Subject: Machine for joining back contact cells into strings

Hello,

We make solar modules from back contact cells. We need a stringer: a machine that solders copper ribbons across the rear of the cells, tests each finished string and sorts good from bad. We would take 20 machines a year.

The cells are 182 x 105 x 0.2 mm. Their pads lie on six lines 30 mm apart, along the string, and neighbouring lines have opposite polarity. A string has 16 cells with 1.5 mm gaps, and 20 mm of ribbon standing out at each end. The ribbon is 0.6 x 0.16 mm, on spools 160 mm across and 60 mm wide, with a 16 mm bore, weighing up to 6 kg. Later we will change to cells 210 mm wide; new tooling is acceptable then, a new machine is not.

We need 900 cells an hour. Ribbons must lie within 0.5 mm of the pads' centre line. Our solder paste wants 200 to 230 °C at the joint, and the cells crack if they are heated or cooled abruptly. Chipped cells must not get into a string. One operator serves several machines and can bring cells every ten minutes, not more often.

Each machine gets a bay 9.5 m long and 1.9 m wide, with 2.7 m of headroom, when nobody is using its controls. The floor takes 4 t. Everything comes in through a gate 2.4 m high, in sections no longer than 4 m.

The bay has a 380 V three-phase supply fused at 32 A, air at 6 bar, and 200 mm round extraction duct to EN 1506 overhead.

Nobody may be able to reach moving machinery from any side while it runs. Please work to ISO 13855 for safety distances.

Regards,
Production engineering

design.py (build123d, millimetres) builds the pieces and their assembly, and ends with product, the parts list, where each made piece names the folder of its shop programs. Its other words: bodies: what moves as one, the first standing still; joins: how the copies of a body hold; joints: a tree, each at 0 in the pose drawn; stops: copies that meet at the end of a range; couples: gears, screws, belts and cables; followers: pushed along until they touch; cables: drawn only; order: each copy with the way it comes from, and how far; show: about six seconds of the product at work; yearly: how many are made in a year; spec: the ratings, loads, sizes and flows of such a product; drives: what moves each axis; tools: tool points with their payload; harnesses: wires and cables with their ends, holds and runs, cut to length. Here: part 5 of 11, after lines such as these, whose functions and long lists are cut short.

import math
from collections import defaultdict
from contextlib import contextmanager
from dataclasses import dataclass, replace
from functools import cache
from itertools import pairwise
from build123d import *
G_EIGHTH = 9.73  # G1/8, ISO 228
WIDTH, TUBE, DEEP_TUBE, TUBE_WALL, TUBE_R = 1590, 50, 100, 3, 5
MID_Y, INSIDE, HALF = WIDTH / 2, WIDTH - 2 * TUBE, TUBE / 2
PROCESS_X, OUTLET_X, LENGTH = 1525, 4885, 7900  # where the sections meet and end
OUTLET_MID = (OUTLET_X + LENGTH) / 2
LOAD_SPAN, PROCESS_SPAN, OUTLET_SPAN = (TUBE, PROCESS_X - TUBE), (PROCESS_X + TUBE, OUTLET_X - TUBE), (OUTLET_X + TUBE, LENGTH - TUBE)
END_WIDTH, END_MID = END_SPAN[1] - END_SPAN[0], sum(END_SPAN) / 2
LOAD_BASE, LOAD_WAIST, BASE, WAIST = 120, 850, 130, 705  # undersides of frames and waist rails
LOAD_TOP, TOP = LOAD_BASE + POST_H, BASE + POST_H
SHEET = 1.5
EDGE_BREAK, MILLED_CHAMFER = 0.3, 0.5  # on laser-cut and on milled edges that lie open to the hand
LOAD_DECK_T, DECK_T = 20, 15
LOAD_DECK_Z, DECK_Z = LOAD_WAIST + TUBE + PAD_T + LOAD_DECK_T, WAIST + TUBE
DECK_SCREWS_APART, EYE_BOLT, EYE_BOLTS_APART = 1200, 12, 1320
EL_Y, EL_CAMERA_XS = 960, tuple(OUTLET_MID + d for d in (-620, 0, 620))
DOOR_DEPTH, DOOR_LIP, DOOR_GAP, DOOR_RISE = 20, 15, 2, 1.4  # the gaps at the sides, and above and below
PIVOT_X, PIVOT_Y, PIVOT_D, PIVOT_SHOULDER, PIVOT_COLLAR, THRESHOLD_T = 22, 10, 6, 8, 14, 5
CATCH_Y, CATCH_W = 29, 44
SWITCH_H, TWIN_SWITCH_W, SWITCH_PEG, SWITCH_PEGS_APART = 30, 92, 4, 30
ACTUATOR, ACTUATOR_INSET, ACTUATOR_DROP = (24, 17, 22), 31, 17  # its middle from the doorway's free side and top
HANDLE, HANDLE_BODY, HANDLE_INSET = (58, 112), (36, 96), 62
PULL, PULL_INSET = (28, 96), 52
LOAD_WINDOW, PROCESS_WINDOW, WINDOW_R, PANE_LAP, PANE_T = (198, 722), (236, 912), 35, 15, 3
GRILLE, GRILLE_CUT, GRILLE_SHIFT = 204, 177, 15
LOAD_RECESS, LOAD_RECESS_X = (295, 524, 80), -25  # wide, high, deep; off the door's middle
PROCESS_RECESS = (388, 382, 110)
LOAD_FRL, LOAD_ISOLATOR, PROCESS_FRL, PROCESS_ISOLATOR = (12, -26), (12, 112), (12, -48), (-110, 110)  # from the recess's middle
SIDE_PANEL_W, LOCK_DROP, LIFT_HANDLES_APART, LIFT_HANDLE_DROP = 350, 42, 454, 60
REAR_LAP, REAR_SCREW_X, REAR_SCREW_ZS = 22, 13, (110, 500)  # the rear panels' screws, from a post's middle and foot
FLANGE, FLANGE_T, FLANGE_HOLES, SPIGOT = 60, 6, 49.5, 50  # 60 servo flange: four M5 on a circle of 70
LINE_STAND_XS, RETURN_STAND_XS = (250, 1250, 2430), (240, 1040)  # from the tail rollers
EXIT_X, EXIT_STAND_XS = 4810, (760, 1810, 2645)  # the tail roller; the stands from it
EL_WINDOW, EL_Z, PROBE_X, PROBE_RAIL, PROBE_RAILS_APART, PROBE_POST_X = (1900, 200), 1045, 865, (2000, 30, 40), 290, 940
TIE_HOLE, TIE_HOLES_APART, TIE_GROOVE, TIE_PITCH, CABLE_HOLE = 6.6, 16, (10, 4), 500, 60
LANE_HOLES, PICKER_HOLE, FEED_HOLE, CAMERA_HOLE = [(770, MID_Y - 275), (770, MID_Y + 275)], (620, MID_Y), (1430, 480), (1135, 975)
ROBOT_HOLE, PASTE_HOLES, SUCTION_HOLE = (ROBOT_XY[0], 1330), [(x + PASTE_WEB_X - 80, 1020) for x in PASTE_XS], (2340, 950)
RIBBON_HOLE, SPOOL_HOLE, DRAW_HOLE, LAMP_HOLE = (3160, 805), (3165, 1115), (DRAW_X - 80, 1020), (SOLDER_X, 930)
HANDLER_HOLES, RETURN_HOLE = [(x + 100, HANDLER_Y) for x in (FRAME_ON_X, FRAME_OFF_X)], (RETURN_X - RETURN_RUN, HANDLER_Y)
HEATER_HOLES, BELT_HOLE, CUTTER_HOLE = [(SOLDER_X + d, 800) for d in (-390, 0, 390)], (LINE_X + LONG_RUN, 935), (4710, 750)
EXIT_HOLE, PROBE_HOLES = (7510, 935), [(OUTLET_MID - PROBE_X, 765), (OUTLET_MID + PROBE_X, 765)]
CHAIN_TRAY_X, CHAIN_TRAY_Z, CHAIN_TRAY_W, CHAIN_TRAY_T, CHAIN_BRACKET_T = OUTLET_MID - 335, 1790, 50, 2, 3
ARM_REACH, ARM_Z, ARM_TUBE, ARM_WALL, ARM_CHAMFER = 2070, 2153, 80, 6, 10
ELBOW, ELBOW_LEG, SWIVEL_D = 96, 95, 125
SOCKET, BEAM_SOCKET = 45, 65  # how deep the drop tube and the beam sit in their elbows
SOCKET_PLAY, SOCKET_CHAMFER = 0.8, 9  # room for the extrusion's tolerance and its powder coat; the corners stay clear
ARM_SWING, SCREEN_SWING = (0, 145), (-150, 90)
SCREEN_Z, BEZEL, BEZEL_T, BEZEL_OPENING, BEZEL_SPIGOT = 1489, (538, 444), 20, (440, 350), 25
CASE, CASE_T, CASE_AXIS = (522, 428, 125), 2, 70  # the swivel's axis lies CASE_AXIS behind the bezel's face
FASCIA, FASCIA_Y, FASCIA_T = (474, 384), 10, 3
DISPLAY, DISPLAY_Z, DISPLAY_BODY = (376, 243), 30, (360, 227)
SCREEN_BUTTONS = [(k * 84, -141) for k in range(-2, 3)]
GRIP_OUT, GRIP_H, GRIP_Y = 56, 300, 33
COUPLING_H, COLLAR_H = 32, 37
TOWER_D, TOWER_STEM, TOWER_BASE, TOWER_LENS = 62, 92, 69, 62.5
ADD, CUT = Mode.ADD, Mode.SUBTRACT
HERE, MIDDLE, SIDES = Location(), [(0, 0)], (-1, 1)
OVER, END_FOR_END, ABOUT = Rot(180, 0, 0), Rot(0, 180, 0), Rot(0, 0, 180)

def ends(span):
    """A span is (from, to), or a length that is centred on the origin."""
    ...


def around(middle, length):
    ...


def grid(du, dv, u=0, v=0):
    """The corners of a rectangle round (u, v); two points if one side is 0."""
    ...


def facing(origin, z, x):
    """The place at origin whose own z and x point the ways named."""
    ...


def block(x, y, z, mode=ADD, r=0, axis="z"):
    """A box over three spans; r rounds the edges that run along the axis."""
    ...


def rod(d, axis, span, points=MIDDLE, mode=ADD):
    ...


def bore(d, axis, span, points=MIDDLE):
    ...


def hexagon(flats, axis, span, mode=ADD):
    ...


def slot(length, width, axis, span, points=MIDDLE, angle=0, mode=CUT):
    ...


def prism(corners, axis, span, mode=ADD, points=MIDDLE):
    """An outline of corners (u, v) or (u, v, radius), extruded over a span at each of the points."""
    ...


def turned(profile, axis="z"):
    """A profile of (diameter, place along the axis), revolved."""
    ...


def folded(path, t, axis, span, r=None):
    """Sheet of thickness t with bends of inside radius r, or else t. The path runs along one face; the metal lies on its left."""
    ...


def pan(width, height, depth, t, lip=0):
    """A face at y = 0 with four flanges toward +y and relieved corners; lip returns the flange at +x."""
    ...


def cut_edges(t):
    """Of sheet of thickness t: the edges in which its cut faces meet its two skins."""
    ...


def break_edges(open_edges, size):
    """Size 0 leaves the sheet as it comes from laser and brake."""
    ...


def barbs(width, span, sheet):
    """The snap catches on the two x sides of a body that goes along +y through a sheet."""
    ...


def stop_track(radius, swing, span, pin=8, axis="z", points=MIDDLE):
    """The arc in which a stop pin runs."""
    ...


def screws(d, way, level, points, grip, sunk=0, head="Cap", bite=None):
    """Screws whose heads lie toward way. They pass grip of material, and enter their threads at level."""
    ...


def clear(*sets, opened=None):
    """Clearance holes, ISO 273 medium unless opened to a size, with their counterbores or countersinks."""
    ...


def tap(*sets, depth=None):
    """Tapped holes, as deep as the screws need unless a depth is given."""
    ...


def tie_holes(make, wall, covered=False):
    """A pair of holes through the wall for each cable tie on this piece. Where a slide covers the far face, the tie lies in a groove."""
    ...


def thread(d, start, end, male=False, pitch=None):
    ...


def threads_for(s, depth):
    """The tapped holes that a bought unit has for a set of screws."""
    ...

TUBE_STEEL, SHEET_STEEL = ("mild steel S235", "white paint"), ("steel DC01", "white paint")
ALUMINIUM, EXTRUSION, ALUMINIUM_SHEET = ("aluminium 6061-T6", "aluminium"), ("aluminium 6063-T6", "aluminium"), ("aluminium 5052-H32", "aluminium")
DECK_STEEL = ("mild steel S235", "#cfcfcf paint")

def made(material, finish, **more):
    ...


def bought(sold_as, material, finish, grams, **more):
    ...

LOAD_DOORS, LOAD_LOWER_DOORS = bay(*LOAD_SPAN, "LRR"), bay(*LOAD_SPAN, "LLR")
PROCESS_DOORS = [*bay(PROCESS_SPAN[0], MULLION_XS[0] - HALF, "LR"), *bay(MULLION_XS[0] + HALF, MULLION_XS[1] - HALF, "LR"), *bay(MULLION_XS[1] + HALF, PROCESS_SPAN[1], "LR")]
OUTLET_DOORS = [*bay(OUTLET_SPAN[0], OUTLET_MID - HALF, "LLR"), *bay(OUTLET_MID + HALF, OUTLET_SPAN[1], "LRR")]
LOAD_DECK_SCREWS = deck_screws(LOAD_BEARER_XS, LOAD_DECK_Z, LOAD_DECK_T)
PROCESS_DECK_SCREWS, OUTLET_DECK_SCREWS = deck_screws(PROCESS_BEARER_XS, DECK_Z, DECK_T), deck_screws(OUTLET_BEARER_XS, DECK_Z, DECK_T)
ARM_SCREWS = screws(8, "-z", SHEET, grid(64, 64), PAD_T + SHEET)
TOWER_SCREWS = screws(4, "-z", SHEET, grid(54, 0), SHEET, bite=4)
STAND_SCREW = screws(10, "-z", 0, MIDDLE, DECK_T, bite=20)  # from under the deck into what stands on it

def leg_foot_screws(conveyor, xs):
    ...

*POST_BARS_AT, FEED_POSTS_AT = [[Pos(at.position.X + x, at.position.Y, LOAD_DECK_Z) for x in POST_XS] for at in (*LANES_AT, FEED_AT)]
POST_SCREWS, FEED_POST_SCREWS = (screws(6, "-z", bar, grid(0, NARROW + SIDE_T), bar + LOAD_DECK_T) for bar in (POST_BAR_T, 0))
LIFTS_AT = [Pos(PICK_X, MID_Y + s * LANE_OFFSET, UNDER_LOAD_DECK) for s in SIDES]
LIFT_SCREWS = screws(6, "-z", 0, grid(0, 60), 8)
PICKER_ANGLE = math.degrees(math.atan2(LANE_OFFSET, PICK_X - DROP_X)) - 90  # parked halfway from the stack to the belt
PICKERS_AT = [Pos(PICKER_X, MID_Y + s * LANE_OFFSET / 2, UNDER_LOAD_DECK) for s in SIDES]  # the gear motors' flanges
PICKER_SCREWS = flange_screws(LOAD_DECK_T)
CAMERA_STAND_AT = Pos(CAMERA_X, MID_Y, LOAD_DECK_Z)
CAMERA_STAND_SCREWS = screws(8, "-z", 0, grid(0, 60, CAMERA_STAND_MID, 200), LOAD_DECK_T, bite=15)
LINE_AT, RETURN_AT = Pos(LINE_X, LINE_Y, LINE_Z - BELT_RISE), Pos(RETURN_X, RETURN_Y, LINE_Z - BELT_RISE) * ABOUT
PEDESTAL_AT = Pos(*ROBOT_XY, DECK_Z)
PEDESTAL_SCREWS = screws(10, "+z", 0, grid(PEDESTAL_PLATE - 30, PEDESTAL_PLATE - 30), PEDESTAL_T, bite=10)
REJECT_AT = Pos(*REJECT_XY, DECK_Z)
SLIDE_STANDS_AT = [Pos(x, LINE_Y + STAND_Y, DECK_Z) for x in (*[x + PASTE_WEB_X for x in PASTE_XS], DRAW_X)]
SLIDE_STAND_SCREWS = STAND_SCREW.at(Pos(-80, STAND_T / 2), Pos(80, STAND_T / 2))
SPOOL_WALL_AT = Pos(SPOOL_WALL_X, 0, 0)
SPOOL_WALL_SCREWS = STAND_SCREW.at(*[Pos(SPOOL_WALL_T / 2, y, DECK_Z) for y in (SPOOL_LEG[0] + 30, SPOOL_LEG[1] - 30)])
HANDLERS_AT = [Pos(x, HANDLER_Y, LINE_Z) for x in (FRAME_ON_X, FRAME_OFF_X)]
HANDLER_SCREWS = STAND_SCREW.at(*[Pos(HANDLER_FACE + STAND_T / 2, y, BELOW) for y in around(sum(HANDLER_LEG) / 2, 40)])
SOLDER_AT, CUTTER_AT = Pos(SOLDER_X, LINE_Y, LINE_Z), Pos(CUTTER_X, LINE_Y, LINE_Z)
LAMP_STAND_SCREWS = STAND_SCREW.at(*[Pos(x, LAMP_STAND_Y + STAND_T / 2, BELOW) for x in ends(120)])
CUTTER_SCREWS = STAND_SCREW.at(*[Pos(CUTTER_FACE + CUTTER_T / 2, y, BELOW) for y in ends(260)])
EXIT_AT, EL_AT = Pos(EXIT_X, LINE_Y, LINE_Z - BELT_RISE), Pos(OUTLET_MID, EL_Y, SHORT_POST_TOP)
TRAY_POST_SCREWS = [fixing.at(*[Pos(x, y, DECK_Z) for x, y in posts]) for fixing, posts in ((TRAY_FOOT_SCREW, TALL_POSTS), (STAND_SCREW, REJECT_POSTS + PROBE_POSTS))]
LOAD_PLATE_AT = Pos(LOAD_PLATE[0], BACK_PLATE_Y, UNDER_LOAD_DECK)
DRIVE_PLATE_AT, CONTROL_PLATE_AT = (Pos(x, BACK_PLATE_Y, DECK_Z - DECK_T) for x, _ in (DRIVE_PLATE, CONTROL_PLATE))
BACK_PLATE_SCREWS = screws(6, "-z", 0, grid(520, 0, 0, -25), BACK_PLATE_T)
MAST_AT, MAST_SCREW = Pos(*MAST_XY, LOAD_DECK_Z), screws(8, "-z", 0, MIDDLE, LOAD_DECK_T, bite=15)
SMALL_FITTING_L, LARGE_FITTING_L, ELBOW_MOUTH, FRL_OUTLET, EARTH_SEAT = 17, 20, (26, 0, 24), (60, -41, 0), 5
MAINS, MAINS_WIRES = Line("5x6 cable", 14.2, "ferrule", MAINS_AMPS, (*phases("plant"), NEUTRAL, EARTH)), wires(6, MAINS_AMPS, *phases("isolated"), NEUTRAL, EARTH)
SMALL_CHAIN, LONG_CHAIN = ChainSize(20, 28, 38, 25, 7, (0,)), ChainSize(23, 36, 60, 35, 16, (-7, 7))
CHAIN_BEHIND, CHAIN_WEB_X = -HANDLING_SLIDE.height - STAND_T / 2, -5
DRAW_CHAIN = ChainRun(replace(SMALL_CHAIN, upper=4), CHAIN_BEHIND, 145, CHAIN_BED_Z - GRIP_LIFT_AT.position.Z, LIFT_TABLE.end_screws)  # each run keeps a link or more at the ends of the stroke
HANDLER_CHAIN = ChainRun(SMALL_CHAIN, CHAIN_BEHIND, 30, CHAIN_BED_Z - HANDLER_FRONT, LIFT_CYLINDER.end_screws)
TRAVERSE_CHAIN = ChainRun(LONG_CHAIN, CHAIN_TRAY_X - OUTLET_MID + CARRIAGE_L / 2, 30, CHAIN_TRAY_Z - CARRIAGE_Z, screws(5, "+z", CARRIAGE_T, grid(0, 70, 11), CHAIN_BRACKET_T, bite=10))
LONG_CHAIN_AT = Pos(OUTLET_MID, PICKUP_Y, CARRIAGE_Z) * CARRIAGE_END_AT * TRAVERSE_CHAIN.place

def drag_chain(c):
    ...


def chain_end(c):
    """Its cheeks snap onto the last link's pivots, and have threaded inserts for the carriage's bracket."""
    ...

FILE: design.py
@bought("moving end bracket for drag chain 15 x 20, inserts M4", "PA6-GF30", "black plastic", 14, threads=threads_for(SMALL_CHAIN.end_screws, 9))
def make_small_chain_end():
    with BuildPart() as end:
        chain_end(SMALL_CHAIN)
        tap(SMALL_CHAIN.end_screws, depth=9)
    return end.part


@bought("moving end bracket for drag chain 18 x 28, inserts M4", "PA6-GF30", "black plastic", 20, threads=threads_for(LONG_CHAIN.end_screws, 9))
def make_long_chain_end():
    with BuildPart() as end:
        chain_end(LONG_CHAIN)
        tap(LONG_CHAIN.end_screws, depth=9)
    return end.part


@bought("drag chain 15 x 20 inside, R 38, 16 links of 25, with fixed end bracket", "PA6-GF30", "black plastic", 110)
def make_draw_drag_chain():
    with BuildPart() as chain:
        drag_chain(DRAW_CHAIN.size)
    return chain.part


@bought("drag chain 15 x 20 inside, R 38, 13 links of 25, with fixed end bracket", "PA6-GF30", "black plastic", 90)
def make_small_drag_chain():
    with BuildPart() as chain:
        drag_chain(SMALL_CHAIN)
    return chain.part


@bought("drag chain 18 x 28 inside, R 60, travel 1080, with fixed end bracket", "PA6-GF30", "black plastic", 260)
def make_long_drag_chain():
    with BuildPart() as chain:
        drag_chain(LONG_CHAIN)
    return chain.part


def chain_bracket(run):
    """A foot, a web, and a roof with a tongue that takes the chain's moving end."""
    seat, half = run.fixing.seats[-1].position, run.size.wide / 2 + run.size.cheek + 2
    folded([(run.x - half, run.roof), (CHAIN_WEB_X - CHAIN_BRACKET_T, run.roof), (CHAIN_WEB_X - CHAIN_BRACKET_T, seat.Z), (seat.X + 10, seat.Z)], CHAIN_BRACKET_T, "y", 2 * seat.Y + 20)
    block(around(run.x, 2 * half), (0, run.y + math.copysign(run.size.pitch, run.y)), (run.roof, run.roof + CHAIN_BRACKET_T))
    clear(run.fixing, run.end_screws)


@made(*ALUMINIUM_SHEET)
def make_draw_chain_bracket():
    with BuildPart() as bracket:
        chain_bracket(DRAW_CHAIN)
        tie_holes(make_draw_chain_bracket, CHAIN_BRACKET_T)
    return bracket.part


@made(*ALUMINIUM_SHEET)
def make_handler_chain_bracket():
    with BuildPart() as bracket:
        chain_bracket(HANDLER_CHAIN)
        tie_holes(make_handler_chain_bracket, CHAIN_BRACKET_T)
    return bracket.part


@made(*ALUMINIUM_SHEET)
def make_traverse_chain_bracket():
    with BuildPart() as bracket:
        chain_bracket(TRAVERSE_CHAIN)
        tie_holes(make_traverse_chain_bracket, CHAIN_BRACKET_T)
    return bracket.part


CHAIN_TRAY_AT = Pos(CHAIN_TRAY_X, MID_Y, CHAIN_TRAY_Z)


@made(*SHEET_STEEL)
def make_gantry_trough():
    x, y = CHAIN_TRAY_W / 2, INSIDE / 2 - SHEET - CHAIN_TRAY_T
    top = TOP - DEEP_TUBE + 14 - CHAIN_TRAY_Z
    with BuildPart() as trough:
        folded([(x, 25), (x, 0), (-x, 0), (-x, 25)], CHAIN_TRAY_T, "y", 2 * y - 12)
        folded([(y, top), (y, 0), (-y, 0), (-y, top)], CHAIN_TRAY_T, "x", 2 * x - 6)  # hangs from the head rails
        tap(LONG_CHAIN.screws.at(LONG_CHAIN_AT).seen_from(CHAIN_TRAY_AT))
        tie_holes(make_gantry_trough, CHAIN_TRAY_T)
    return trough.part


def push_in(thread_d, reach, flats, length, hose):
    """A straight fitting that seats on z = 0."""
    turned([(hose - 2, -reach), (thread_d, -reach), (thread_d, 0), (flats - 0.5, 0), (flats - 0.5, length - 4), (hose + 2, length - 4), (hose + 2, length - 2), (flats - 1, length - 2),
            (flats - 1, length), (hose - 2, length)])
    hexagon(flats, "z", (0, 6))
    bore(hose - 2, "z", (0, 6))


@bought("push-in pneumatic fitting M5, 4 mm tube, straight, 10 bar", "brass", "nickel", 5, threads=[thread(5, (0, 0, 0), (0, 0, -4), True)])
def make_small_fitting():
    with BuildPart() as fitting:
        push_in(5, 4, 9, SMALL_FITTING_L, 4)
    return fitting.part


@bought("push-in pneumatic fitting G1/8, 8 mm tube, straight, 10 bar", "brass", "nickel", 14, threads=[thread(G_EIGHTH, (0, 0, 0), (0, 0, -5), True, 0.907)])
def make_large_fitting():
    with BuildPart() as fitting:
        push_in(G_EIGHTH, 5, 14, LARGE_FITTING_L, 8)
    return fitting.part


@bought("push-in swivel elbow G3/8, 10 mm tube, 10 bar", "PBT and brass", "black plastic", 35, threads=[thread(16.66, (0, 0, 0), (0, 0, -7), True, 1.337)])
def make_air_elbow():
    reach, _, height = ELBOW_MOUTH
    with BuildPart() as fitting:
        turned([(0, -7), (16.66, -7), (16.66, 0), (18, 0), (18, height + 6), (12, height + 10), (0, height + 10)])
        hexagon(20, "z", (0, 7))
        rod(17, "x", (0, reach), [(0, height)])
        bore(8, "z", (-7, height + 4))
        bore(7, "x", (0, reach), [(0, height)])
    return fitting.part


@bought("snap-in cable gland M25, for cables of 11 to 17", "PA6", "black plastic", 22)
def make_inlet_gland():
    with BuildPart() as gland:
        turned([(MAINS.d, 28), (26, 28), (30, 22), (30, 0), (25, 0), (25, -SHEET), (26.4, -SHEET), (25, -8), (22, -8), (22, 8), (MAINS.d, 8)])
    return gland.part


@bought("weld-on earthing boss 32 with stud M6 and nut", "stainless steel", "stainless steel", 22)
def make_earth_stud():
    with BuildPart() as post:
        turned([(0, 0), (32, 0), (32, 2), (14, 2), (14, EARTH_SEAT), (6, EARTH_SEAT), (6, 20), (0, 20)])
        hexagon(10, "z", (EARTH_SEAT + 1.5, EARTH_SEAT + 6.5))
    return post.part


# ======================================================================== Decks
LOAD_DECK_AT, PROCESS_DECK_AT, OUTLET_DECK_AT = Pos(PROCESS_X / 2, MID_Y, LOAD_DECK_Z), Pos(sum(PROCESS_SPAN) / 2, MID_Y, DECK_Z), Pos(OUTLET_MID, MID_Y, DECK_Z)
LOAD_CABLE_HOLES = [*LANE_HOLES, PICKER_HOLE, FEED_HOLE, CAMERA_HOLE]
PROCESS_CABLE_HOLES = [ROBOT_HOLE, *PASTE_HOLES, SUCTION_HOLE, RIBBON_HOLE, SPOOL_HOLE, DRAW_HOLE, LAMP_HOLE, *HANDLER_HOLES, RETURN_HOLE, *HEATER_HOLES, BELT_HOLE, CUTTER_HOLE]
OUTLET_CABLE_HOLES = [EXIT_HOLE, *PROBE_HOLES]


def deck(place, length, width, t, cleared, tapped, cable_holes):
    block(length, width, (-t, 0))
    chamfer(edges().filter_by(Plane.XY), MILLED_CHAMFER)
    bore(CABLE_HOLE, "z", (-t, 0), [(x - place.position.X, y - MID_Y) for x, y in cable_holes])
    bore(EYE_BOLT, "z", (-t, 0), grid(round(0.55 * length, -2), EYE_BOLTS_APART))  # for the eye bolts that lift it
    clear(*[s.seen_from(place) for s in cleared])
    tap(*[s.seen_from(place) for s in tapped], depth=t)

@made(*DECK_STEEL)
def make_loading_deck():
    pickers = [place * Rot(0, 0, side * PICKER_ANGLE) for place, side in zip(PICKERS_AT, SIDES)]
    with BuildPart() as plate:
        deck(LOAD_DECK_AT, PROCESS_X - 4, WIDTH - 2 * DEEP_TUBE - 4, LOAD_DECK_T,
             [LOAD_DECK_SCREWS, POST_SCREWS.at(*[bar for bars in POST_BARS_AT for bar in bars]), FEED_POST_SCREWS.at(*FEED_POSTS_AT),
              PICKER_SCREWS.at(*pickers), CAMERA_STAND_SCREWS.at(CAMERA_STAND_AT), MAST_SCREW.at(MAST_AT)],
             [LIFT_SCREWS.at(*LIFTS_AT), BACK_PLATE_SCREWS.at(LOAD_PLATE_AT)], LOAD_CABLE_HOLES)
        for places, d in ((PICKERS_AT, SPIGOT + 0.03), (LIFTS_AT, 20)):
            bore(d, "z", (-LOAD_DECK_T, 0), [tuple(at.position - LOAD_DECK_AT.position)[:2] for at in places])
    return plate.part


@made(*DECK_STEEL)
def make_process_deck():
    with BuildPart() as plate:
        deck(PROCESS_DECK_AT, PROCESS_SPAN[1] - PROCESS_SPAN[0] - 4, INSIDE - 4, DECK_T,
             [PROCESS_DECK_SCREWS, STAND_SCREW.at(REJECT_AT), SLIDE_STAND_SCREWS.at(*SLIDE_STANDS_AT), SPOOL_WALL_SCREWS.at(SPOOL_WALL_AT), HANDLER_SCREWS.at(*HANDLERS_AT),
              LAMP_STAND_SCREWS.at(SOLDER_AT), CUTTER_SCREWS.at(CUTTER_AT)],
             [PEDESTAL_SCREWS.at(PEDESTAL_AT), leg_foot_screws(LINE_AT, LINE_STAND_XS), leg_foot_screws(RETURN_AT, RETURN_STAND_XS), BACK_PLATE_SCREWS.at(DRIVE_PLATE_AT, CONTROL_PLATE_AT)],
             PROCESS_CABLE_HOLES)
    return plate.part


@made(*DECK_STEEL)
def make_outlet_deck():
    with BuildPart() as plate:
        deck(OUTLET_DECK_AT, OUTLET_SPAN[1] - OUTLET_SPAN[0] - 4, INSIDE - 4, DECK_T, [OUTLET_DECK_SCREWS, *TRAY_POST_SCREWS], [leg_foot_screws(EXIT_AT, EXIT_STAND_XS)], OUTLET_CABLE_HOLES)
        block(EL_WINDOW[0], around(EL_Y - MID_Y, EL_WINDOW[1]), (-DECK_T, 0), CUT, 20)  # the cameras look up from the dark cabinet
        tie_holes(make_outlet_deck, DECK_T)
    return plate.part


# ======================================================================== Doors and panels
LOAD_UPPER, LOAD_LOWER = (LOAD_WAIST + TUBE, LOAD_TOP - DEEP_TUBE), (LOAD_BASE + TUBE, LOAD_WAIST)  # the openings, from and to in z
UPPER, LOWER = (DECK_Z, TOP - DEEP_TUBE), (BASE + TUBE_R + THRESHOLD_T, WAIST)
LOAD_DOOR_W, NARROW_DOOR_W, WIDE_DOOR_W, OUTLET_DOOR_W = LOAD_DOORS[0][1], PROCESS_DOORS[0][1], PROCESS_DOORS[2][1], OUTLET_DOORS[0][1]
END_PANEL_H = LOAD_LOWER[1] - LOAD_LOWER[0] - DOOR_GAP
END_PANEL_SCREW = screws(5, "+z", -END_PANEL_H / 2, [(0, PIVOT_Y)], SHEET)
FRL_SCREWS = screws(6, "+y", 0, grid(0, 70), SHEET, bite=6)
ISOLATOR_SCREWS = screws(4, "+y", 0, [(-24, 24), (24, -24)], SHEET)
AIR_DOOR_LOCK_X = WIDE_DOOR_W / 2 - 42
FACE = (0, SHEET)
SWITCH_SOCKET = (10, 19, -18)
SWITCH_SCREW = screws(6, "-z", 0, MIDDLE, SWITCH_H - 7, sunk=7, bite=7)


def door_leaf(width, opening):
    """A pan on two pivots at its -x side. It is alike above and below its middle, and is turned over for the other hand."""
    height = opening[1] - opening[0] - 2 * DOOR_RISE
    pan(width - 2 * DOOR_GAP, height, DOOR_DEPTH, SHEET, DOOR_LIP)
    bore(PIVOT_D + 0.3, "z", height, [(PIVOT_X - width / 2, PIVOT_Y)])


def cut_out(size, x=0, z=0, r=0, play=0):
    block(around(x, size[0] + play), FACE, around(z, size[1] + play), CUT, r, "y")


def bare_opening(size, edge, x=0, r=0):
    """A door's largest cut-out, whose edge no fitting covers."""
    cut_out(size, x, r=r)
    break_edges(faces().sort_by(Axis.Y)[0].inner_wires().sort_by(SortBy.LENGTH)[-1].edges(), edge)


def handled_door(width, opening):
    door_leaf(width, opening)
    cut_out(HANDLE_BODY, width / 2 - HANDLE_INSET, play=0.4)


def pulled_door(width, opening):
    door_leaf(width, opening)
    slot(PULL[1] - 5.6, PULL[0] - 5.6, "y", FACE, [(width / 2 - PULL_INSET, 0)], 90)


def pane(window):
    block(window[0] + 2 * PANE_LAP, (0, PANE_T), window[1] + 2 * PANE_LAP, r=WINDOW_R, axis="y")


def recess(size, frl, isolator):
    """A tray whose rim is welded behind a door's opening. Its floor lies at y = 0; what it carries is seen from +y."""
    pan(size[0] + 2 * SHEET, size[1] + 2 * SHEET, size[2], SHEET)
    clear(*[s.at(Pos(-x, SHEET, z) * ABOUT) for s, (x, z) in ((FRL_SCREWS, frl), (ISOLATOR_SCREWS, isolator))])
    slot(56, 28, "y", FACE, [(-isolator[0], isolator[1])])
    bore(16, "y", FACE, [(-frl[0] - FRL_OUTLET[0] - ELBOW_MOUTH[2], frl[1])])  # the air hose


@made(*SHEET_STEEL)
def make_loading_window_door(edge=EDGE_BREAK):
    with BuildPart() as door:
        handled_door(LOAD_DOOR_W, LOAD_UPPER)
        bare_opening(LOAD_WINDOW, edge, r=WINDOW_R)
    return door.part


@made(*SHEET_STEEL)
def make_narrow_window_door(edge=EDGE_BREAK):
    with BuildPart() as door:
        handled_door(NARROW_DOOR_W, UPPER)
        bare_opening(PROCESS_WINDOW, edge, r=WINDOW_R)
    return door.part


@made(*SHEET_STEEL)
def make_wide_window_door(edge=EDGE_BREAK):
    with BuildPart() as door:
        handled_door(WIDE_DOOR_W, UPPER)
        bare_opening(PROCESS_WINDOW, edge, r=WINDOW_R)
    return door.part


@made(*SHEET_STEEL)
def make_loading_vent_door():
    with BuildPart() as door:
        handled_door(LOAD_DOOR_W, LOAD_LOWER)
        cut_out((GRILLE_CUT, GRILLE_CUT))
    return door.part


@made(*SHEET_STEEL)
def make_loading_air_door(edge=EDGE_BREAK):
    with BuildPart() as door:
        pulled_door(LOAD_DOOR_W, LOAD_LOWER)
        bare_opening(LOAD_RECESS, edge, LOAD_RECESS_X)
    return door.part


@made(*SHEET_STEEL)
def make_process_plain_door():
    with BuildPart() as door:
        handled_door(NARROW_DOOR_W, LOWER)
    return door.part


@made(*SHEET_STEEL)
def make_process_vent_door():
    with BuildPart() as door:
        handled_door(WIDE_DOOR_W, LOWER)
        cut_out((GRILLE_CUT, GRILLE_CUT), GRILLE_SHIFT)
    return door.part


@made(*SHEET_STEEL)
def make_process_air_door(edge=EDGE_BREAK):
    with BuildPart() as door:
        door_leaf(WIDE_DOOR_W, LOWER)
        bare_opening(PROCESS_RECESS, edge)
        bore(19.3, "y", FACE, [(AIR_DOOR_LOCK_X, 0)])
    return door.part


@made(*SHEET_STEEL)
def make_outlet_door():
    with BuildPart() as door:
        pulled_door(OUTLET_DOOR_W, LOWER)
    return door.part


@made(*SHEET_STEEL)
def make_loading_recess():
    with BuildPart() as tray:
        recess(LOAD_RECESS, LOAD_FRL, LOAD_ISOLATOR)
        slot(50, 30, "y", FACE, grid(200, 0, -LOAD_FRL[0], LOAD_FRL[1]))
        tie_holes(make_loading_recess, SHEET)
    return tray.part


@made(*SHEET_STEEL)
def make_process_recess():
    wall = (-PROCESS_RECESS[0] / 2 - SHEET, -PROCESS_RECESS[0] / 2)
    with BuildPart() as tray:
        recess(PROCESS_RECESS, PROCESS_FRL, PROCESS_ISOLATOR)
        slot(44, 22, "y", FACE, grid(312, 118, 0, -112))
        bore(25, "x", wall, [(40, 140)])
        bore(20, "x", wall, [(45, -52)])
        tie_holes(make_process_recess, SHEET)
    return tray.part


@made(*SHEET_STEEL)
def make_side_end_panel():
    with BuildPart() as panel:
        pan(SIDE_PANEL_W - DOOR_GAP, END_PANEL_H, DOOR_DEPTH, SHEET)
        bore(19.3, "y", FACE, [(0, END_PANEL_H / 2 - LOCK_DROP)])
        clear(END_PANEL_SCREW)
    return panel.part


@made(*SHEET_STEEL)
def make_middle_end_panel():
    with BuildPart() as panel:
        pan(END_WIDTH - 2 * SIDE_PANEL_W - DOOR_GAP, END_PANEL_H, DOOR_DEPTH, SHEET)
        bore(19.3, "y", FACE, [(0, END_PANEL_H / 2 - LOCK_DROP)])
        for x in ends(LIFT_HANDLES_APART):
            cut_out(HANDLE_BODY[::-1], x, END_PANEL_H / 2 - LIFT_HANDLE_DROP, play=0.4)
        clear(END_PANEL_SCREW)
    return panel.part


def rear_screws(width):
    return screws(5, "+y", 0, [(s * (width / 2 + HALF - REAR_SCREW_X), z) for s in SIDES for z in REAR_SCREW_ZS], SHEET, head="Button")


def rear_panel(width, low, high, edge):
    """Closes a bay behind the control gear, and comes off only with a key. It lies on the posts; z = 0 is their foot. The fans' air leaves by its slots."""
    block(width + 2 * REAR_LAP, FACE, (low + 8, high - 8), r=4, axis="y")
    break_edges(edges().group_by(Axis.Y)[-1], edge)
    folded([(-DOOR_DEPTH, high - SHEET), (0, high - SHEET), (0, low + SHEET), (-DOOR_DEPTH, low + SHEET)], SHEET, "x", width - 2 * DOOR_GAP)
    slot(200, 6, "y", FACE, [(x, high - 60 - 14 * k) for x in (-230, 0, 230) for k in range(6)])
    vents = [e for vent in faces().sort_by(Axis.Y)[-1].inner_wires() for e in vent.edges()]
    break_edges(edges().filter_by(Axis.X).group_by(Axis.Y)[0] + vents, edge)
    clear(rear_screws(width))


@made(*SHEET_STEEL)
def make_loading_rear_panel(edge=EDGE_BREAK):
    with BuildPart() as panel:
        rear_panel(3 * LOAD_DOOR_W, TUBE + DOOR_GAP, LOAD_WAIST - LOAD_BASE - DOOR_GAP, edge)
    return panel.part


@made(*SHEET_STEEL)
def make_narrow_rear_panel(edge=EDGE_BREAK):
    with BuildPart() as panel:
        rear_panel(2 * NARROW_DOOR_W, TUBE_R, WAIST - BASE - DOOR_GAP, edge)
    return panel.part


@made(*SHEET_STEEL)
def make_wide_rear_panel(edge=EDGE_BREAK):
    with BuildPart() as panel:
        rear_panel(2 * WIDE_DOOR_W, TUBE_R, WAIST - BASE - DOOR_GAP, edge)
    return panel.part


@made("acrylic", "clear #58b0f0")
def make_loading_pane():
    with BuildPart() as sheet:
        pane(LOAD_WINDOW)
    return sheet.part


@made("acrylic", "clear #58b0f0")
def make_process_pane():
    with BuildPart() as sheet:
        pane(PROCESS_WINDOW)
    return sheet.part


def pocket_handle():
    block(HANDLE[0], (-3, 0), HANDLE[1], r=4, axis="y")
    block(HANDLE_BODY[0], (0, 17), HANDLE_BODY[1])
    barbs(HANDLE_BODY[0], 30, SHEET)
    block(HANDLE_BODY[0] - 3, (-3, 15.5), HANDLE_BODY[1] - 3, CUT, 3, "y")


@bought("snap-in flush handle 58 x 112, grey", "ABS", "#9a9a9c plastic", 22)
def make_flush_handle():
    with BuildPart() as handle:
        pocket_handle()
    return handle.part


@bought("snap-in flush handle 58 x 112, black", "ABS", "black plastic", 22)
def make_lifting_handle():
    with BuildPart() as handle:
        pocket_handle()
    return handle.part


@bought("snap-in finger pull 28 x 96", "ABS", "black plastic", 10)
def make_finger_pull():
    with BuildPart() as handle:
        slot(PULL[1], PULL[0], "y", (-1.5, 0), angle=90, mode=ADD)
        slot(PULL[1] - 6, PULL[0] - 6, "y", (0, 17), angle=90, mode=ADD)
        barbs(PULL[0] - 6, 30, SHEET)
        slot(PULL[1] - 9, PULL[0] - 9, "y", (-1.5, 15.5), angle=90)
    return handle.part


@bought("flat louvred filter fan 204, 105 m3/h, 24 V 8 W", "ABS V0", "#cfcfcf plastic", 1300)
def make_filter_fan():
    with BuildPart() as fan:
        block(GRILLE, (-14, 0), GRILLE, r=6, axis="y")
        block(GRILLE_CUT - 0.4, (0, 18), GRILLE_CUT - 0.4)
        barbs(GRILLE_CUT - 0.4, 40, SHEET)
        block(GRILLE_CUT - 4, (-2, 18), GRILLE_CUT - 4, CUT)
        prism([(-14, -5), (-14, 2), (-2, 7), (-2, 3)], "x", GRILLE - 20, CUT, [(0, 84 - 13 * k) for k in range(12)])
        block(GRILLE - 24, (-14, -13), (-94, -72), CUT)
        block(123, (-2, 62), 123)
        bore(115, "y", (-2, 62))
        rod(46, "y", (24, 62))
        block(123, (58, 62), 8)
    return fan.part


@bought("shoulder screw 6 x 8, M5 x 5 with a locking patch", "stainless steel", "stainless steel", 5, threads=[thread(5, (0, 0, 0), (0, 0, -THRESHOLD_T), True)])
def make_pivot_screw():
    """A door's upper pivot. It bears no weight, and the flange floats on its shoulder: the welded opening may be 1 short or 5 too tall."""
    top = PIVOT_SHOULDER + 4.5
    with BuildPart() as screw:
        turned([(0, -THRESHOLD_T), (5, -THRESHOLD_T), (5, 0), (PIVOT_D, 0), (PIVOT_D, PIVOT_SHOULDER), (10, PIVOT_SHOULDER), (10, top), (0, top)])
        hexagon(3, "z", (top - 2.5, top), CUT)
    return screw.part


@bought("door pivot 6 x 8 with a thrust collar 14, M5 x 5 with a locking patch", "bronze", "nickel", 4, threads=[thread(5, (0, 0, 0), (0, 0, -THRESHOLD_T), True)])
def make_pivot_pin():
    """A door stands on its collar."""
    top = DOOR_RISE + PIVOT_SHOULDER
    with BuildPart() as pin:
        turned([(0, -THRESHOLD_T), (5, -THRESHOLD_T), (5, 0), (PIVOT_COLLAR, 0), (PIVOT_COLLAR, DOOR_RISE), (PIVOT_D, DOOR_RISE), (PIVOT_D, top - 1), (PIVOT_D - 1, top), (0, top)])
        hexagon(3, "z", (top - 2.5, top), CUT)
    return pin.part


def catch(width, height):
    block(width, 2 * (CATCH_Y - DOOR_DEPTH), (-height, 0), r=2)


@bought("magnetic door catch 44 x 18, stud M6, 40 N", "ABS and ferrite", "white plastic", 35, threads=[thread(6, (0, 0, 0), (0, 0, 8), True)])
def make_door_catch():
    with BuildPart() as magnet:
        catch(CATCH_W, 20)
        rod(6, "z", (0, 8))
    return magnet.part


def door_switch(width):
    """A read head faces the actuator of each leaf; two pegs keep it square to the rail."""
    catch(width, SWITCH_H)
    rod(SWITCH_PEG, "z", (0, TUBE_WALL), grid(SWITCH_PEGS_APART, 0))
    rod(8, "y", (CATCH_Y - DOOR_DEPTH, SWITCH_SOCKET[1]), grid(2 * SWITCH_SOCKET[0], 0, 0, SWITCH_SOCKET[2]))  # M8 sockets, in and out
    clear(SWITCH_SCREW)


@bought("coded RFID safety switch for double doors, two read heads that both open both safety outputs, range 4, holding magnets, 24 V", "PBT and ferrite", "yellow plastic", 120)
def make_door_switch():
    with BuildPart() as switch:
        door_switch(TWIN_SWITCH_W)
    return switch.part


@bought("coded RFID safety switch, one read head, two safety outputs, range 4, holding magnet, 24 V", "PBT and ferrite", "yellow plastic", 70)
def make_single_door_switch():
    with BuildPart() as switch:
        door_switch(CATCH_W)
    return switch.part


@bought("uniquely coded RFID actuator for a safety switch, for mounting on steel", "PBT", "yellow plastic", 14)
def make_switch_actuator():
    """It is bonded into the leaf beside the lip, so that it can't be taken off to cheat the switch (ISO 14119)"""
    with BuildPart() as tag:
        block(ACTUATOR[0], (0, ACTUATOR[1]), ACTUATOR[2], r=3, axis="y")
    return tag.part


def snap_barrel(d, sheet, depth):
    """A thin barrel along +y with a bead that snaps behind the sheet."""
    turned([(d - 3, 0), (d, 0), (d, sheet), (d + 1.2, sheet), (d, sheet + 4), (d, depth), (0, depth), (0, 12), (d - 3, 12)], "y")


@bought("snap-in panel lock 19, square key", "PA6", "black plastic", 25)
def make_panel_lock():
    with BuildPart() as lock:
        snap_barrel(19, SHEET, 24)
        turned([(0, 0), (24, 0), (24, -2), (21, -4), (15, -4), (15, -1), (0, -1)], "y")
        block(7, (-4, -1), 7)
    return lock.part


@bought("filter-regulator and lubricator, metal bowl guards, ports G3/8, 1700 L/min", "aluminium, zinc and PC", "stainless steel", 750,
        threads=[*threads_for(FRL_SCREWS, 8), *[thread(16.66, (s * 60, -41, 0), (s * 52, -41, 0), pitch=1.337) for s in SIDES]])
def make_air_service_unit():
    left, right = [(-33.5, -41)], [(33.5, -41)]
    with BuildPart() as unit:
        for x in ends(67):
            block(around(x, 53), around(-41, 53), 38, r=6)
        block(16, (-62, 0), 32)
        block(18, (-8, 0), 88)
        rod(46, "z", (-42, -19), left + right)  # bowl rings
        rod(40, "z", (-115, -42), left + right)
        rod(12, "z", (-134, -115), left)  # drain
        rod(44, "z", (19, 40), left)
        rod(36, "z", (40, 80), left)  # knob
        rod(20, "z", (19, 48), right)  # drip dome
        rod(40, "y", (-84, -67), [(-33.5, 0)])  # gauge
        for s in SIDES:
            bore(16.66, "x", (s * 51, s * 60), [(-41, 0)])  # G3/8, ISO 228
        tap(FRL_SCREWS, depth=8)
    return unit.part


ISOLATOR = "main isolator 40 A, 3-pole with unswitched N and PE terminals, terminal shrouds, surface housing 64 x 64"


@bought(ISOLATOR, "PA6", "yellow plastic", 190, threads=threads_for(ISOLATOR_SCREWS, 8))
def make_isolator():
    with BuildPart() as switch:
        block(64, (-45, 0), 64, r=5, axis="y")
        bore(10.1, "y", (-45, -25))
        stop_track(13, (0, 90), (-45, -41), 4, "y")
        tap(ISOLATOR_SCREWS, depth=8)
    return switch.part


@bought(ISOLATOR, "PA6", "red plastic", 18)
def make_isolator_knob():
    with BuildPart() as knob:
        turned([(0, -25), (10, -25), (10, -45), (42, -45), (40, -53), (0, -53)], "y")
        block(12, (-70, -53), 44, r=4, axis="y")
        rod(4, "y", (-45, -42), [(13, 0)])
    return knob.part


# ======================================================================== Screen, arm and tower light
ARM_SWIVEL, SCREEN_SWIVEL, ARM_CORNER = "support arm 80: turning roof joint with friction brake", "support arm 80: turning case coupling with friction brake", "support arm 80: elbow"
SWIVEL_TOP = -60  # below the arm's axis
ARM_FOOT = TOP + SHEET - ARM_Z
CASE_TOP = SCREEN_Z + CASE[1] / 2
BEAM_L, DROP_L = ARM_REACH - 2 * (ELBOW_LEG - BEAM_SOCKET), ARM_Z - ELBOW_LEG + SOCKET - CASE_TOP - COUPLING_H - 7
BEAM_SCREW, SOCKET_SCREW = (screws(8, "+y", ARM_TUBE / 2, [(inset, 0)], 4, sunk=4, head="Button", bite=ARM_WALL) for inset in (35, 15))  # from a tube's end; set with thread locker
DROP_SCREWS = [SOCKET_SCREW, SOCKET_SCREW.at(Rot(90, 0, 0))]  # the screen hangs on two at each end of the drop tube
BEAM_SEAT, DROP_SEAT = Pos(ELBOW_LEG - BEAM_SOCKET, 0, 0), facing((0, 0, SOCKET - ELBOW_LEG), "+x", "-z")  # the tubes' ends in an elbow
COLLAR_SEAT = facing((0, 0, COUPLING_H + 7), "+x", "+z")
COUPLING_SCREWS = screws(6, "-z", 0, grid(80, 36), CASE_T)
FASCIA_SCREWS = screws(4, "+y", FASCIA_Y, grid(FASCIA[0] - 16, FASCIA[1] - 16), FASCIA_T, bite=5)
GRIP_SCREWS = screws(6, "+x", CASE[0] / 2 - CASE_T, grid(0, GRIP_H, GRIP_Y), 20, sunk=GRIP_OUT)


def arm_outline(size, corner=ARM_CHAMFER):
    h, k = size / 2, size / 2 - corner - 0.3 * (size - ARM_TUBE)
    return [(h, -k), (h, k), (k, h), (-k, h), (-h, k), (-h, -k), (-k, -h), (k, -h)]


def arm_section(size, axis, span, mode=ADD):
    prism(arm_outline(size), axis, span, mode)


def arm_socket(seat, depth, rise=0):
    """The screws draw the tube against their own walls, and the play lies opposite. A beam's socket rises by its play, so that the loaded beam lies level."""
    floor, along = Plane(seat * Plane.YZ.location), (seat * Pos(depth, 0, rise)).position - seat.position
    with BuildSketch(floor) as section:
        with Locations((-SOCKET_PLAY / 2, -SOCKET_PLAY / 2)):
            Polygon(*arm_outline(ARM_TUBE + SOCKET_PLAY, SOCKET_CHAMFER), align=None)
    extrude(section.sketch, amount=along.length, dir=along.normalized(), mode=CUT)


def arm_tube(length, *fixings):
    arm_section(ARM_TUBE, "x", (0, length))
    arm_section(ARM_TUBE - 2 * ARM_WALL, "x", (0, length), CUT)
    tap(*[s.at(HERE, Pos(length, 0, 0) * ABOUT) for s in fixings])


def elbow(part, bottom):
    """A cast corner with a socket toward +x and a sloping back."""
    h = ELBOW / 2
    prism([(-h, bottom), (h, bottom), (h, -h), (ELBOW_LEG, -h), (ELBOW_LEG, h), (22, h, 45), (-h, -22, 45)], "y", ELBOW)
    back = [e for e in part.edges() if abs(e.center().Y) > h - 1 and e.center().Z > bottom + 1 and (e.center().X < 30 or e.center().Z > h - 1)]
    fillet(back, 12)
    arm_socket(BEAM_SEAT, BEAM_SOCKET, SOCKET_PLAY)
    block((-20, ELBOW_LEG), 50, (-30, -2), CUT)  # cable way
    clear(BEAM_SCREW.at(BEAM_SEAT))


def elbow_cap():
    h = ELBOW / 2
    prism([(-h, -52), (-h, -22, 45), (22, h, 45), (54, h), (54, h + 7), (19, h + 7, 30), (-h - 7, -19, 30), (-h - 7, -52)], "y", ELBOW - 26)


@bought(ARM_SWIVEL, "aluminium", "white paint", 1500, threads=threads_for(ARM_SCREWS.at(Pos(0, 0, ARM_FOOT - SHEET)), 16))
def make_arm_foot():
    with BuildPart() as foot:
        turned([(44, ARM_FOOT), (SWIVEL_D, ARM_FOOT), (SWIVEL_D, SWIVEL_TOP - 4), (SWIVEL_D - 8, SWIVEL_TOP), (60.1, SWIVEL_TOP), (60.1, SWIVEL_TOP - 45),
                (70.1, SWIVEL_TOP - 45), (70.1, SWIVEL_TOP - 55), (44, SWIVEL_TOP - 55)])
        stop_track(40, ARM_SWING, (SWIVEL_TOP - 8, SWIVEL_TOP))
        tap(ARM_SCREWS.at(Pos(0, 0, ARM_FOOT - SHEET)), depth=16)
    return foot.part


@bought(ARM_SWIVEL, "aluminium", "white paint", 1700)
def make_turning_elbow():
    with BuildPart() as corner:
        elbow(corner, SWIVEL_TOP)
        turned([(0, SWIVEL_TOP), (60, SWIVEL_TOP), (60, SWIVEL_TOP - 45), (70, SWIVEL_TOP - 45), (70, SWIVEL_TOP - 54), (0, SWIVEL_TOP - 54)])
        rod(8, "z", (SWIVEL_TOP - 7, SWIVEL_TOP), [(40, 0)])
        bore(40, "z", (SWIVEL_TOP - 54, -20))
    return corner.part


@bought(ARM_SWIVEL, "ABS", "black plastic", 60)
def make_turning_elbow_cap():
    with BuildPart() as cap:
        elbow_cap()
    return cap.part


@bought(ARM_CORNER, "aluminium", "white paint", 1400)
def make_elbow():
    with BuildPart() as corner:
        elbow(corner, -ELBOW_LEG)
        arm_socket(DROP_SEAT, SOCKET)
        bore(40, "z", (-ELBOW_LEG, -20))
        clear(*[s.at(DROP_SEAT) for s in DROP_SCREWS])
    return corner.part


@bought(ARM_CORNER, "ABS", "black plastic", 60)
def make_elbow_cap():
    with BuildPart() as cap:
        elbow_cap()
    return cap.part


@made("aluminium 6063-T6", "white paint")
def make_arm_beam():
    with BuildPart() as beam:
        arm_tube(BEAM_L, BEAM_SCREW)
        tie_holes(make_arm_beam, ARM_WALL)
    return beam.part


@made("aluminium 6063-T6", "white paint")
def make_arm_drop():
    with BuildPart() as drop:
        arm_tube(DROP_L, *DROP_SCREWS)
    return drop.part


@bought(SCREEN_SWIVEL, "aluminium", "white paint", 600)
def make_coupling_collar():
    top = COUPLING_H + COLLAR_H
    with BuildPart() as collar:
        turned([(40, 15), (70, 15), (70, 21), (60, 21), (60, COUPLING_H), (132, COUPLING_H), (132, COUPLING_H + 10), (124, COUPLING_H + 14), (40, COUPLING_H + 14)])
        arm_section(ELBOW, "z", (COUPLING_H + 14, top))
        arm_socket(COLLAR_SEAT, COLLAR_H)
        stop_track(48, SCREEN_SWING, (COUPLING_H, COUPLING_H + 5))
        clear(*[s.at(COLLAR_SEAT) for s in DROP_SCREWS])
    return collar.part


@bought(SCREEN_SWIVEL, "aluminium", "white paint", 700, threads=threads_for(COUPLING_SCREWS, 12))
def make_coupling_flange():
    with BuildPart() as flange:
        turned([(44, 0), (100, 0), (100, 9), (135, 9), (135, COUPLING_H), (60.1, COUPLING_H), (60.1, 21), (70.1, 21), (70.1, 14), (44, 14)])
        block(100, 70, (0, 9), r=8)
        bore(44, "z", (0, 9))
        rod(8, "z", (COUPLING_H, COUPLING_H + 4), [(48, 0)])
        tap(COUPLING_SCREWS, depth=12)
    return flange.part


CASE_AT = Pos(0, BEZEL_T + CASE[2], 0) * ABOUT  # from the middle of the bezel's face


@made("aluminium 5052-H32", "white paint")
def make_screen_case(edge=EDGE_BREAK):
    with BuildPart() as case:
        pan(*CASE, CASE_T)
        break_edges(cut_edges(CASE_T), edge)
        bore(44, "z", (0, CASE[1] / 2), [(0, BEZEL_T + CASE[2] - CASE_AXIS)])
        clear(COUPLING_SCREWS.at(Pos(0, CASE_AXIS, CASE[1] / 2)).seen_from(CASE_AT), GRIP_SCREWS.at(HERE, END_FOR_END).seen_from(CASE_AT))
        tie_holes(make_screen_case, CASE_T)
    return case.part


@made(*ALUMINIUM)
def make_screen_bezel():
    back = BEZEL_T + BEZEL_SPIGOT
    with BuildPart() as bezel:
        block(BEZEL[0], (0, BEZEL_T), BEZEL[1])
        chamfer(bezel.edges().filter_by(Axis.Y), 14)
        chamfer(bezel.faces().sort_by(Axis.Y)[0].edges(), 3)
        chamfer(bezel.faces().sort_by(Axis.Y)[-1].edges(), MILLED_CHAMFER)
        block(CASE[0] - 2 * CASE_T, (BEZEL_T, back), CASE[1] - 2 * CASE_T - 0.6, r=6, axis="y")
        block(BEZEL_OPENING[0], (0, back), BEZEL_OPENING[1], CUT, 6, "y")
        chamfer(bezel.faces().sort_by(Axis.Y)[0].inner_wires()[0].edges(), MILLED_CHAMFER)
        block(FASCIA[0] + 2, (FASCIA_Y, back), FASCIA[1] + 2, CUT, 8, "y")
        tap(FASCIA_SCREWS, GRIP_SCREWS.at(HERE, END_FOR_END))
    return bezel.part


@made(*ALUMINIUM_SHEET)
def make_screen_fascia():
    depth = (FASCIA_Y, FASCIA_Y + FASCIA_T)
    with BuildPart() as fascia:
        block(FASCIA[0], depth, FASCIA[1], r=8, axis="y")
        block(DISPLAY_BODY[0] + 0.4, depth, around(DISPLAY_Z, DISPLAY_BODY[1] + 0.4), CUT)
        bore(22.3, "y", depth, SCREEN_BUTTONS)
        clear(FASCIA_SCREWS)
    return fascia.part

@bought("bow handle 300, aluminium, through-bolted", "aluminium", "aluminium", 380)
def make_screen_grip():
    side = CASE[0] / 2
    with BuildPart() as grip:
        rod(24, "z", GRIP_H, [(side + GRIP_OUT, GRIP_Y)])
        for s in SIDES:
            z = s * GRIP_H / 2
            prism([(side, z - s * 14), (side + GRIP_OUT + 14, z - s * 14), (side + GRIP_OUT + 14, z + s * 10, 6), (side, z + s * 20)], "y", around(GRIP_Y, 25))
        clear(GRIP_SCREWS)
    return grip.part


@bought("touch panel 17 inch, frameless, cut-out 360 x 227, 24 V 24 W", "PC-ABS V0 and glass", "#1c1212 plastic", 3800)
def make_touch_panel():
    with BuildPart() as panel:
        block(DISPLAY[0], (-3, 0), DISPLAY[1], r=2, axis="y")
        block(DISPLAY_BODY[0], (0, 18), DISPLAY_BODY[1])
        barbs(DISPLAY_BODY[0], 60, FASCIA_T)
        block(DISPLAY_BODY[0] - 3, (0, 18), DISPLAY_BODY[1] - 3, CUT)
        block(DISPLAY_BODY[0] - 12, (0, 55), DISPLAY_BODY[1] - 12)
    return panel.part


def push_button(sheet):
    snap_barrel(22, sheet, 40)
    turned([(0, 0), (25, 0), (25, -2), (23, -3), (18, -3), (18, -2), (17, -2), (17, -4), (0, -4)], "y")


@bought("snap-in push button 22 mm, 1 NO, 24 V, for 3 mm panels", "PA6", "dark grey plastic", 25)
def make_screen_button():
    with BuildPart() as button:
        push_button(FASCIA_T)
    return button.part


@bought("snap-in push button 22 mm, 1 NO, 24 V, for 1.5 mm panels", "PA6", "black plastic", 25)
def make_lane_button():
    with BuildPart() as button:
        push_button(SHEET)
    return button.part


def mushroom_button(sheet):
    snap_barrel(22, sheet, 48)
    turned([(0, 0), (27, 0), (27, -6), (18, -8), (18, -14), (30, -14), (30, -21), (22, -25), (0, -26)], "y")


@bought("snap-in emergency stop, 30 mm mushroom, twist release, 2 NC, for 3 mm panels", "PA6", "red plastic", 45)
def make_stop_button():
    with BuildPart() as button:
        mushroom_button(FASCIA_T)
    return button.part


@bought("snap-in emergency stop, 30 mm mushroom, twist release, 2 NC, for 1.5 mm panels", "PA6", "red plastic", 45)
def make_outlet_stop_button():
    with BuildPart() as button:
        mushroom_button(SHEET)
    return button.part


TOWER = "light tower 60 mm, 3 segments, LED 24 V 3 W"


@bought(TOWER, "PC", "white plastic", 210, threads=threads_for(TOWER_SCREWS.at(Pos(0, 0, -SHEET)), 7))
def make_tower_foot():
    top = TOWER_STEM + TOWER_BASE + 3 * TOWER_LENS
    with BuildPart() as foot:
        turned([(0, 0), (70, 0), (70, 8), (30, 10), (18, 22), (18, TOWER_STEM - 10), (28, TOWER_STEM), (TOWER_D, TOWER_STEM), (TOWER_D, TOWER_STEM + TOWER_BASE), (10, TOWER_STEM + TOWER_BASE),
                (10, 10), (0, 10)])  # its M8 socket closes the stem's foot
        rod(12, "z", (TOWER_STEM + TOWER_BASE - 10, top))  # tie rod through the lamps
        rod(TOWER_D, "z", (top, top + 12))
        fillet(foot.edges().sort_by(Axis.Z)[-1], 5)
        tap(TOWER_SCREWS.at(Pos(0, 0, -SHEET)), depth=7)
    return foot.part


def tower_lens():
    turned([(12, 0), (TOWER_D - 3, 0), (TOWER_D, 2), (TOWER_D, TOWER_LENS - 2), (TOWER_D - 3, TOWER_LENS), (12, TOWER_LENS)])


@bought(TOWER, "PC", "#2fa02f plastic", 50)
def make_green_lamp():
    with BuildPart() as lamp:
        tower_lens()
    return lamp.part


@bought(TOWER, "PC", "#f0cc20 plastic", 50)
def make_amber_lamp():
    with BuildPart() as lamp:
        tower_lens()
    return lamp.part


@bought(TOWER, "PC", "#e02830 plastic", 50)
def make_red_lamp():
    with BuildPart() as lamp:
        tower_lens()
    return lamp.part


# ======================================================================== Assembly: where each copy goes, in the order of fitting
PLACES, BODIES = defaultdict(list), defaultdict(list, frame=[])
DUCTS = {}  # by copy of a duct or tray: the low and the high corner of its room
ORDER, JOINS, JOINTS, STOPS, COUPLES, FOLLOWERS, DRIVES, TOOLS, CORDS = ([] for _ in range(9))
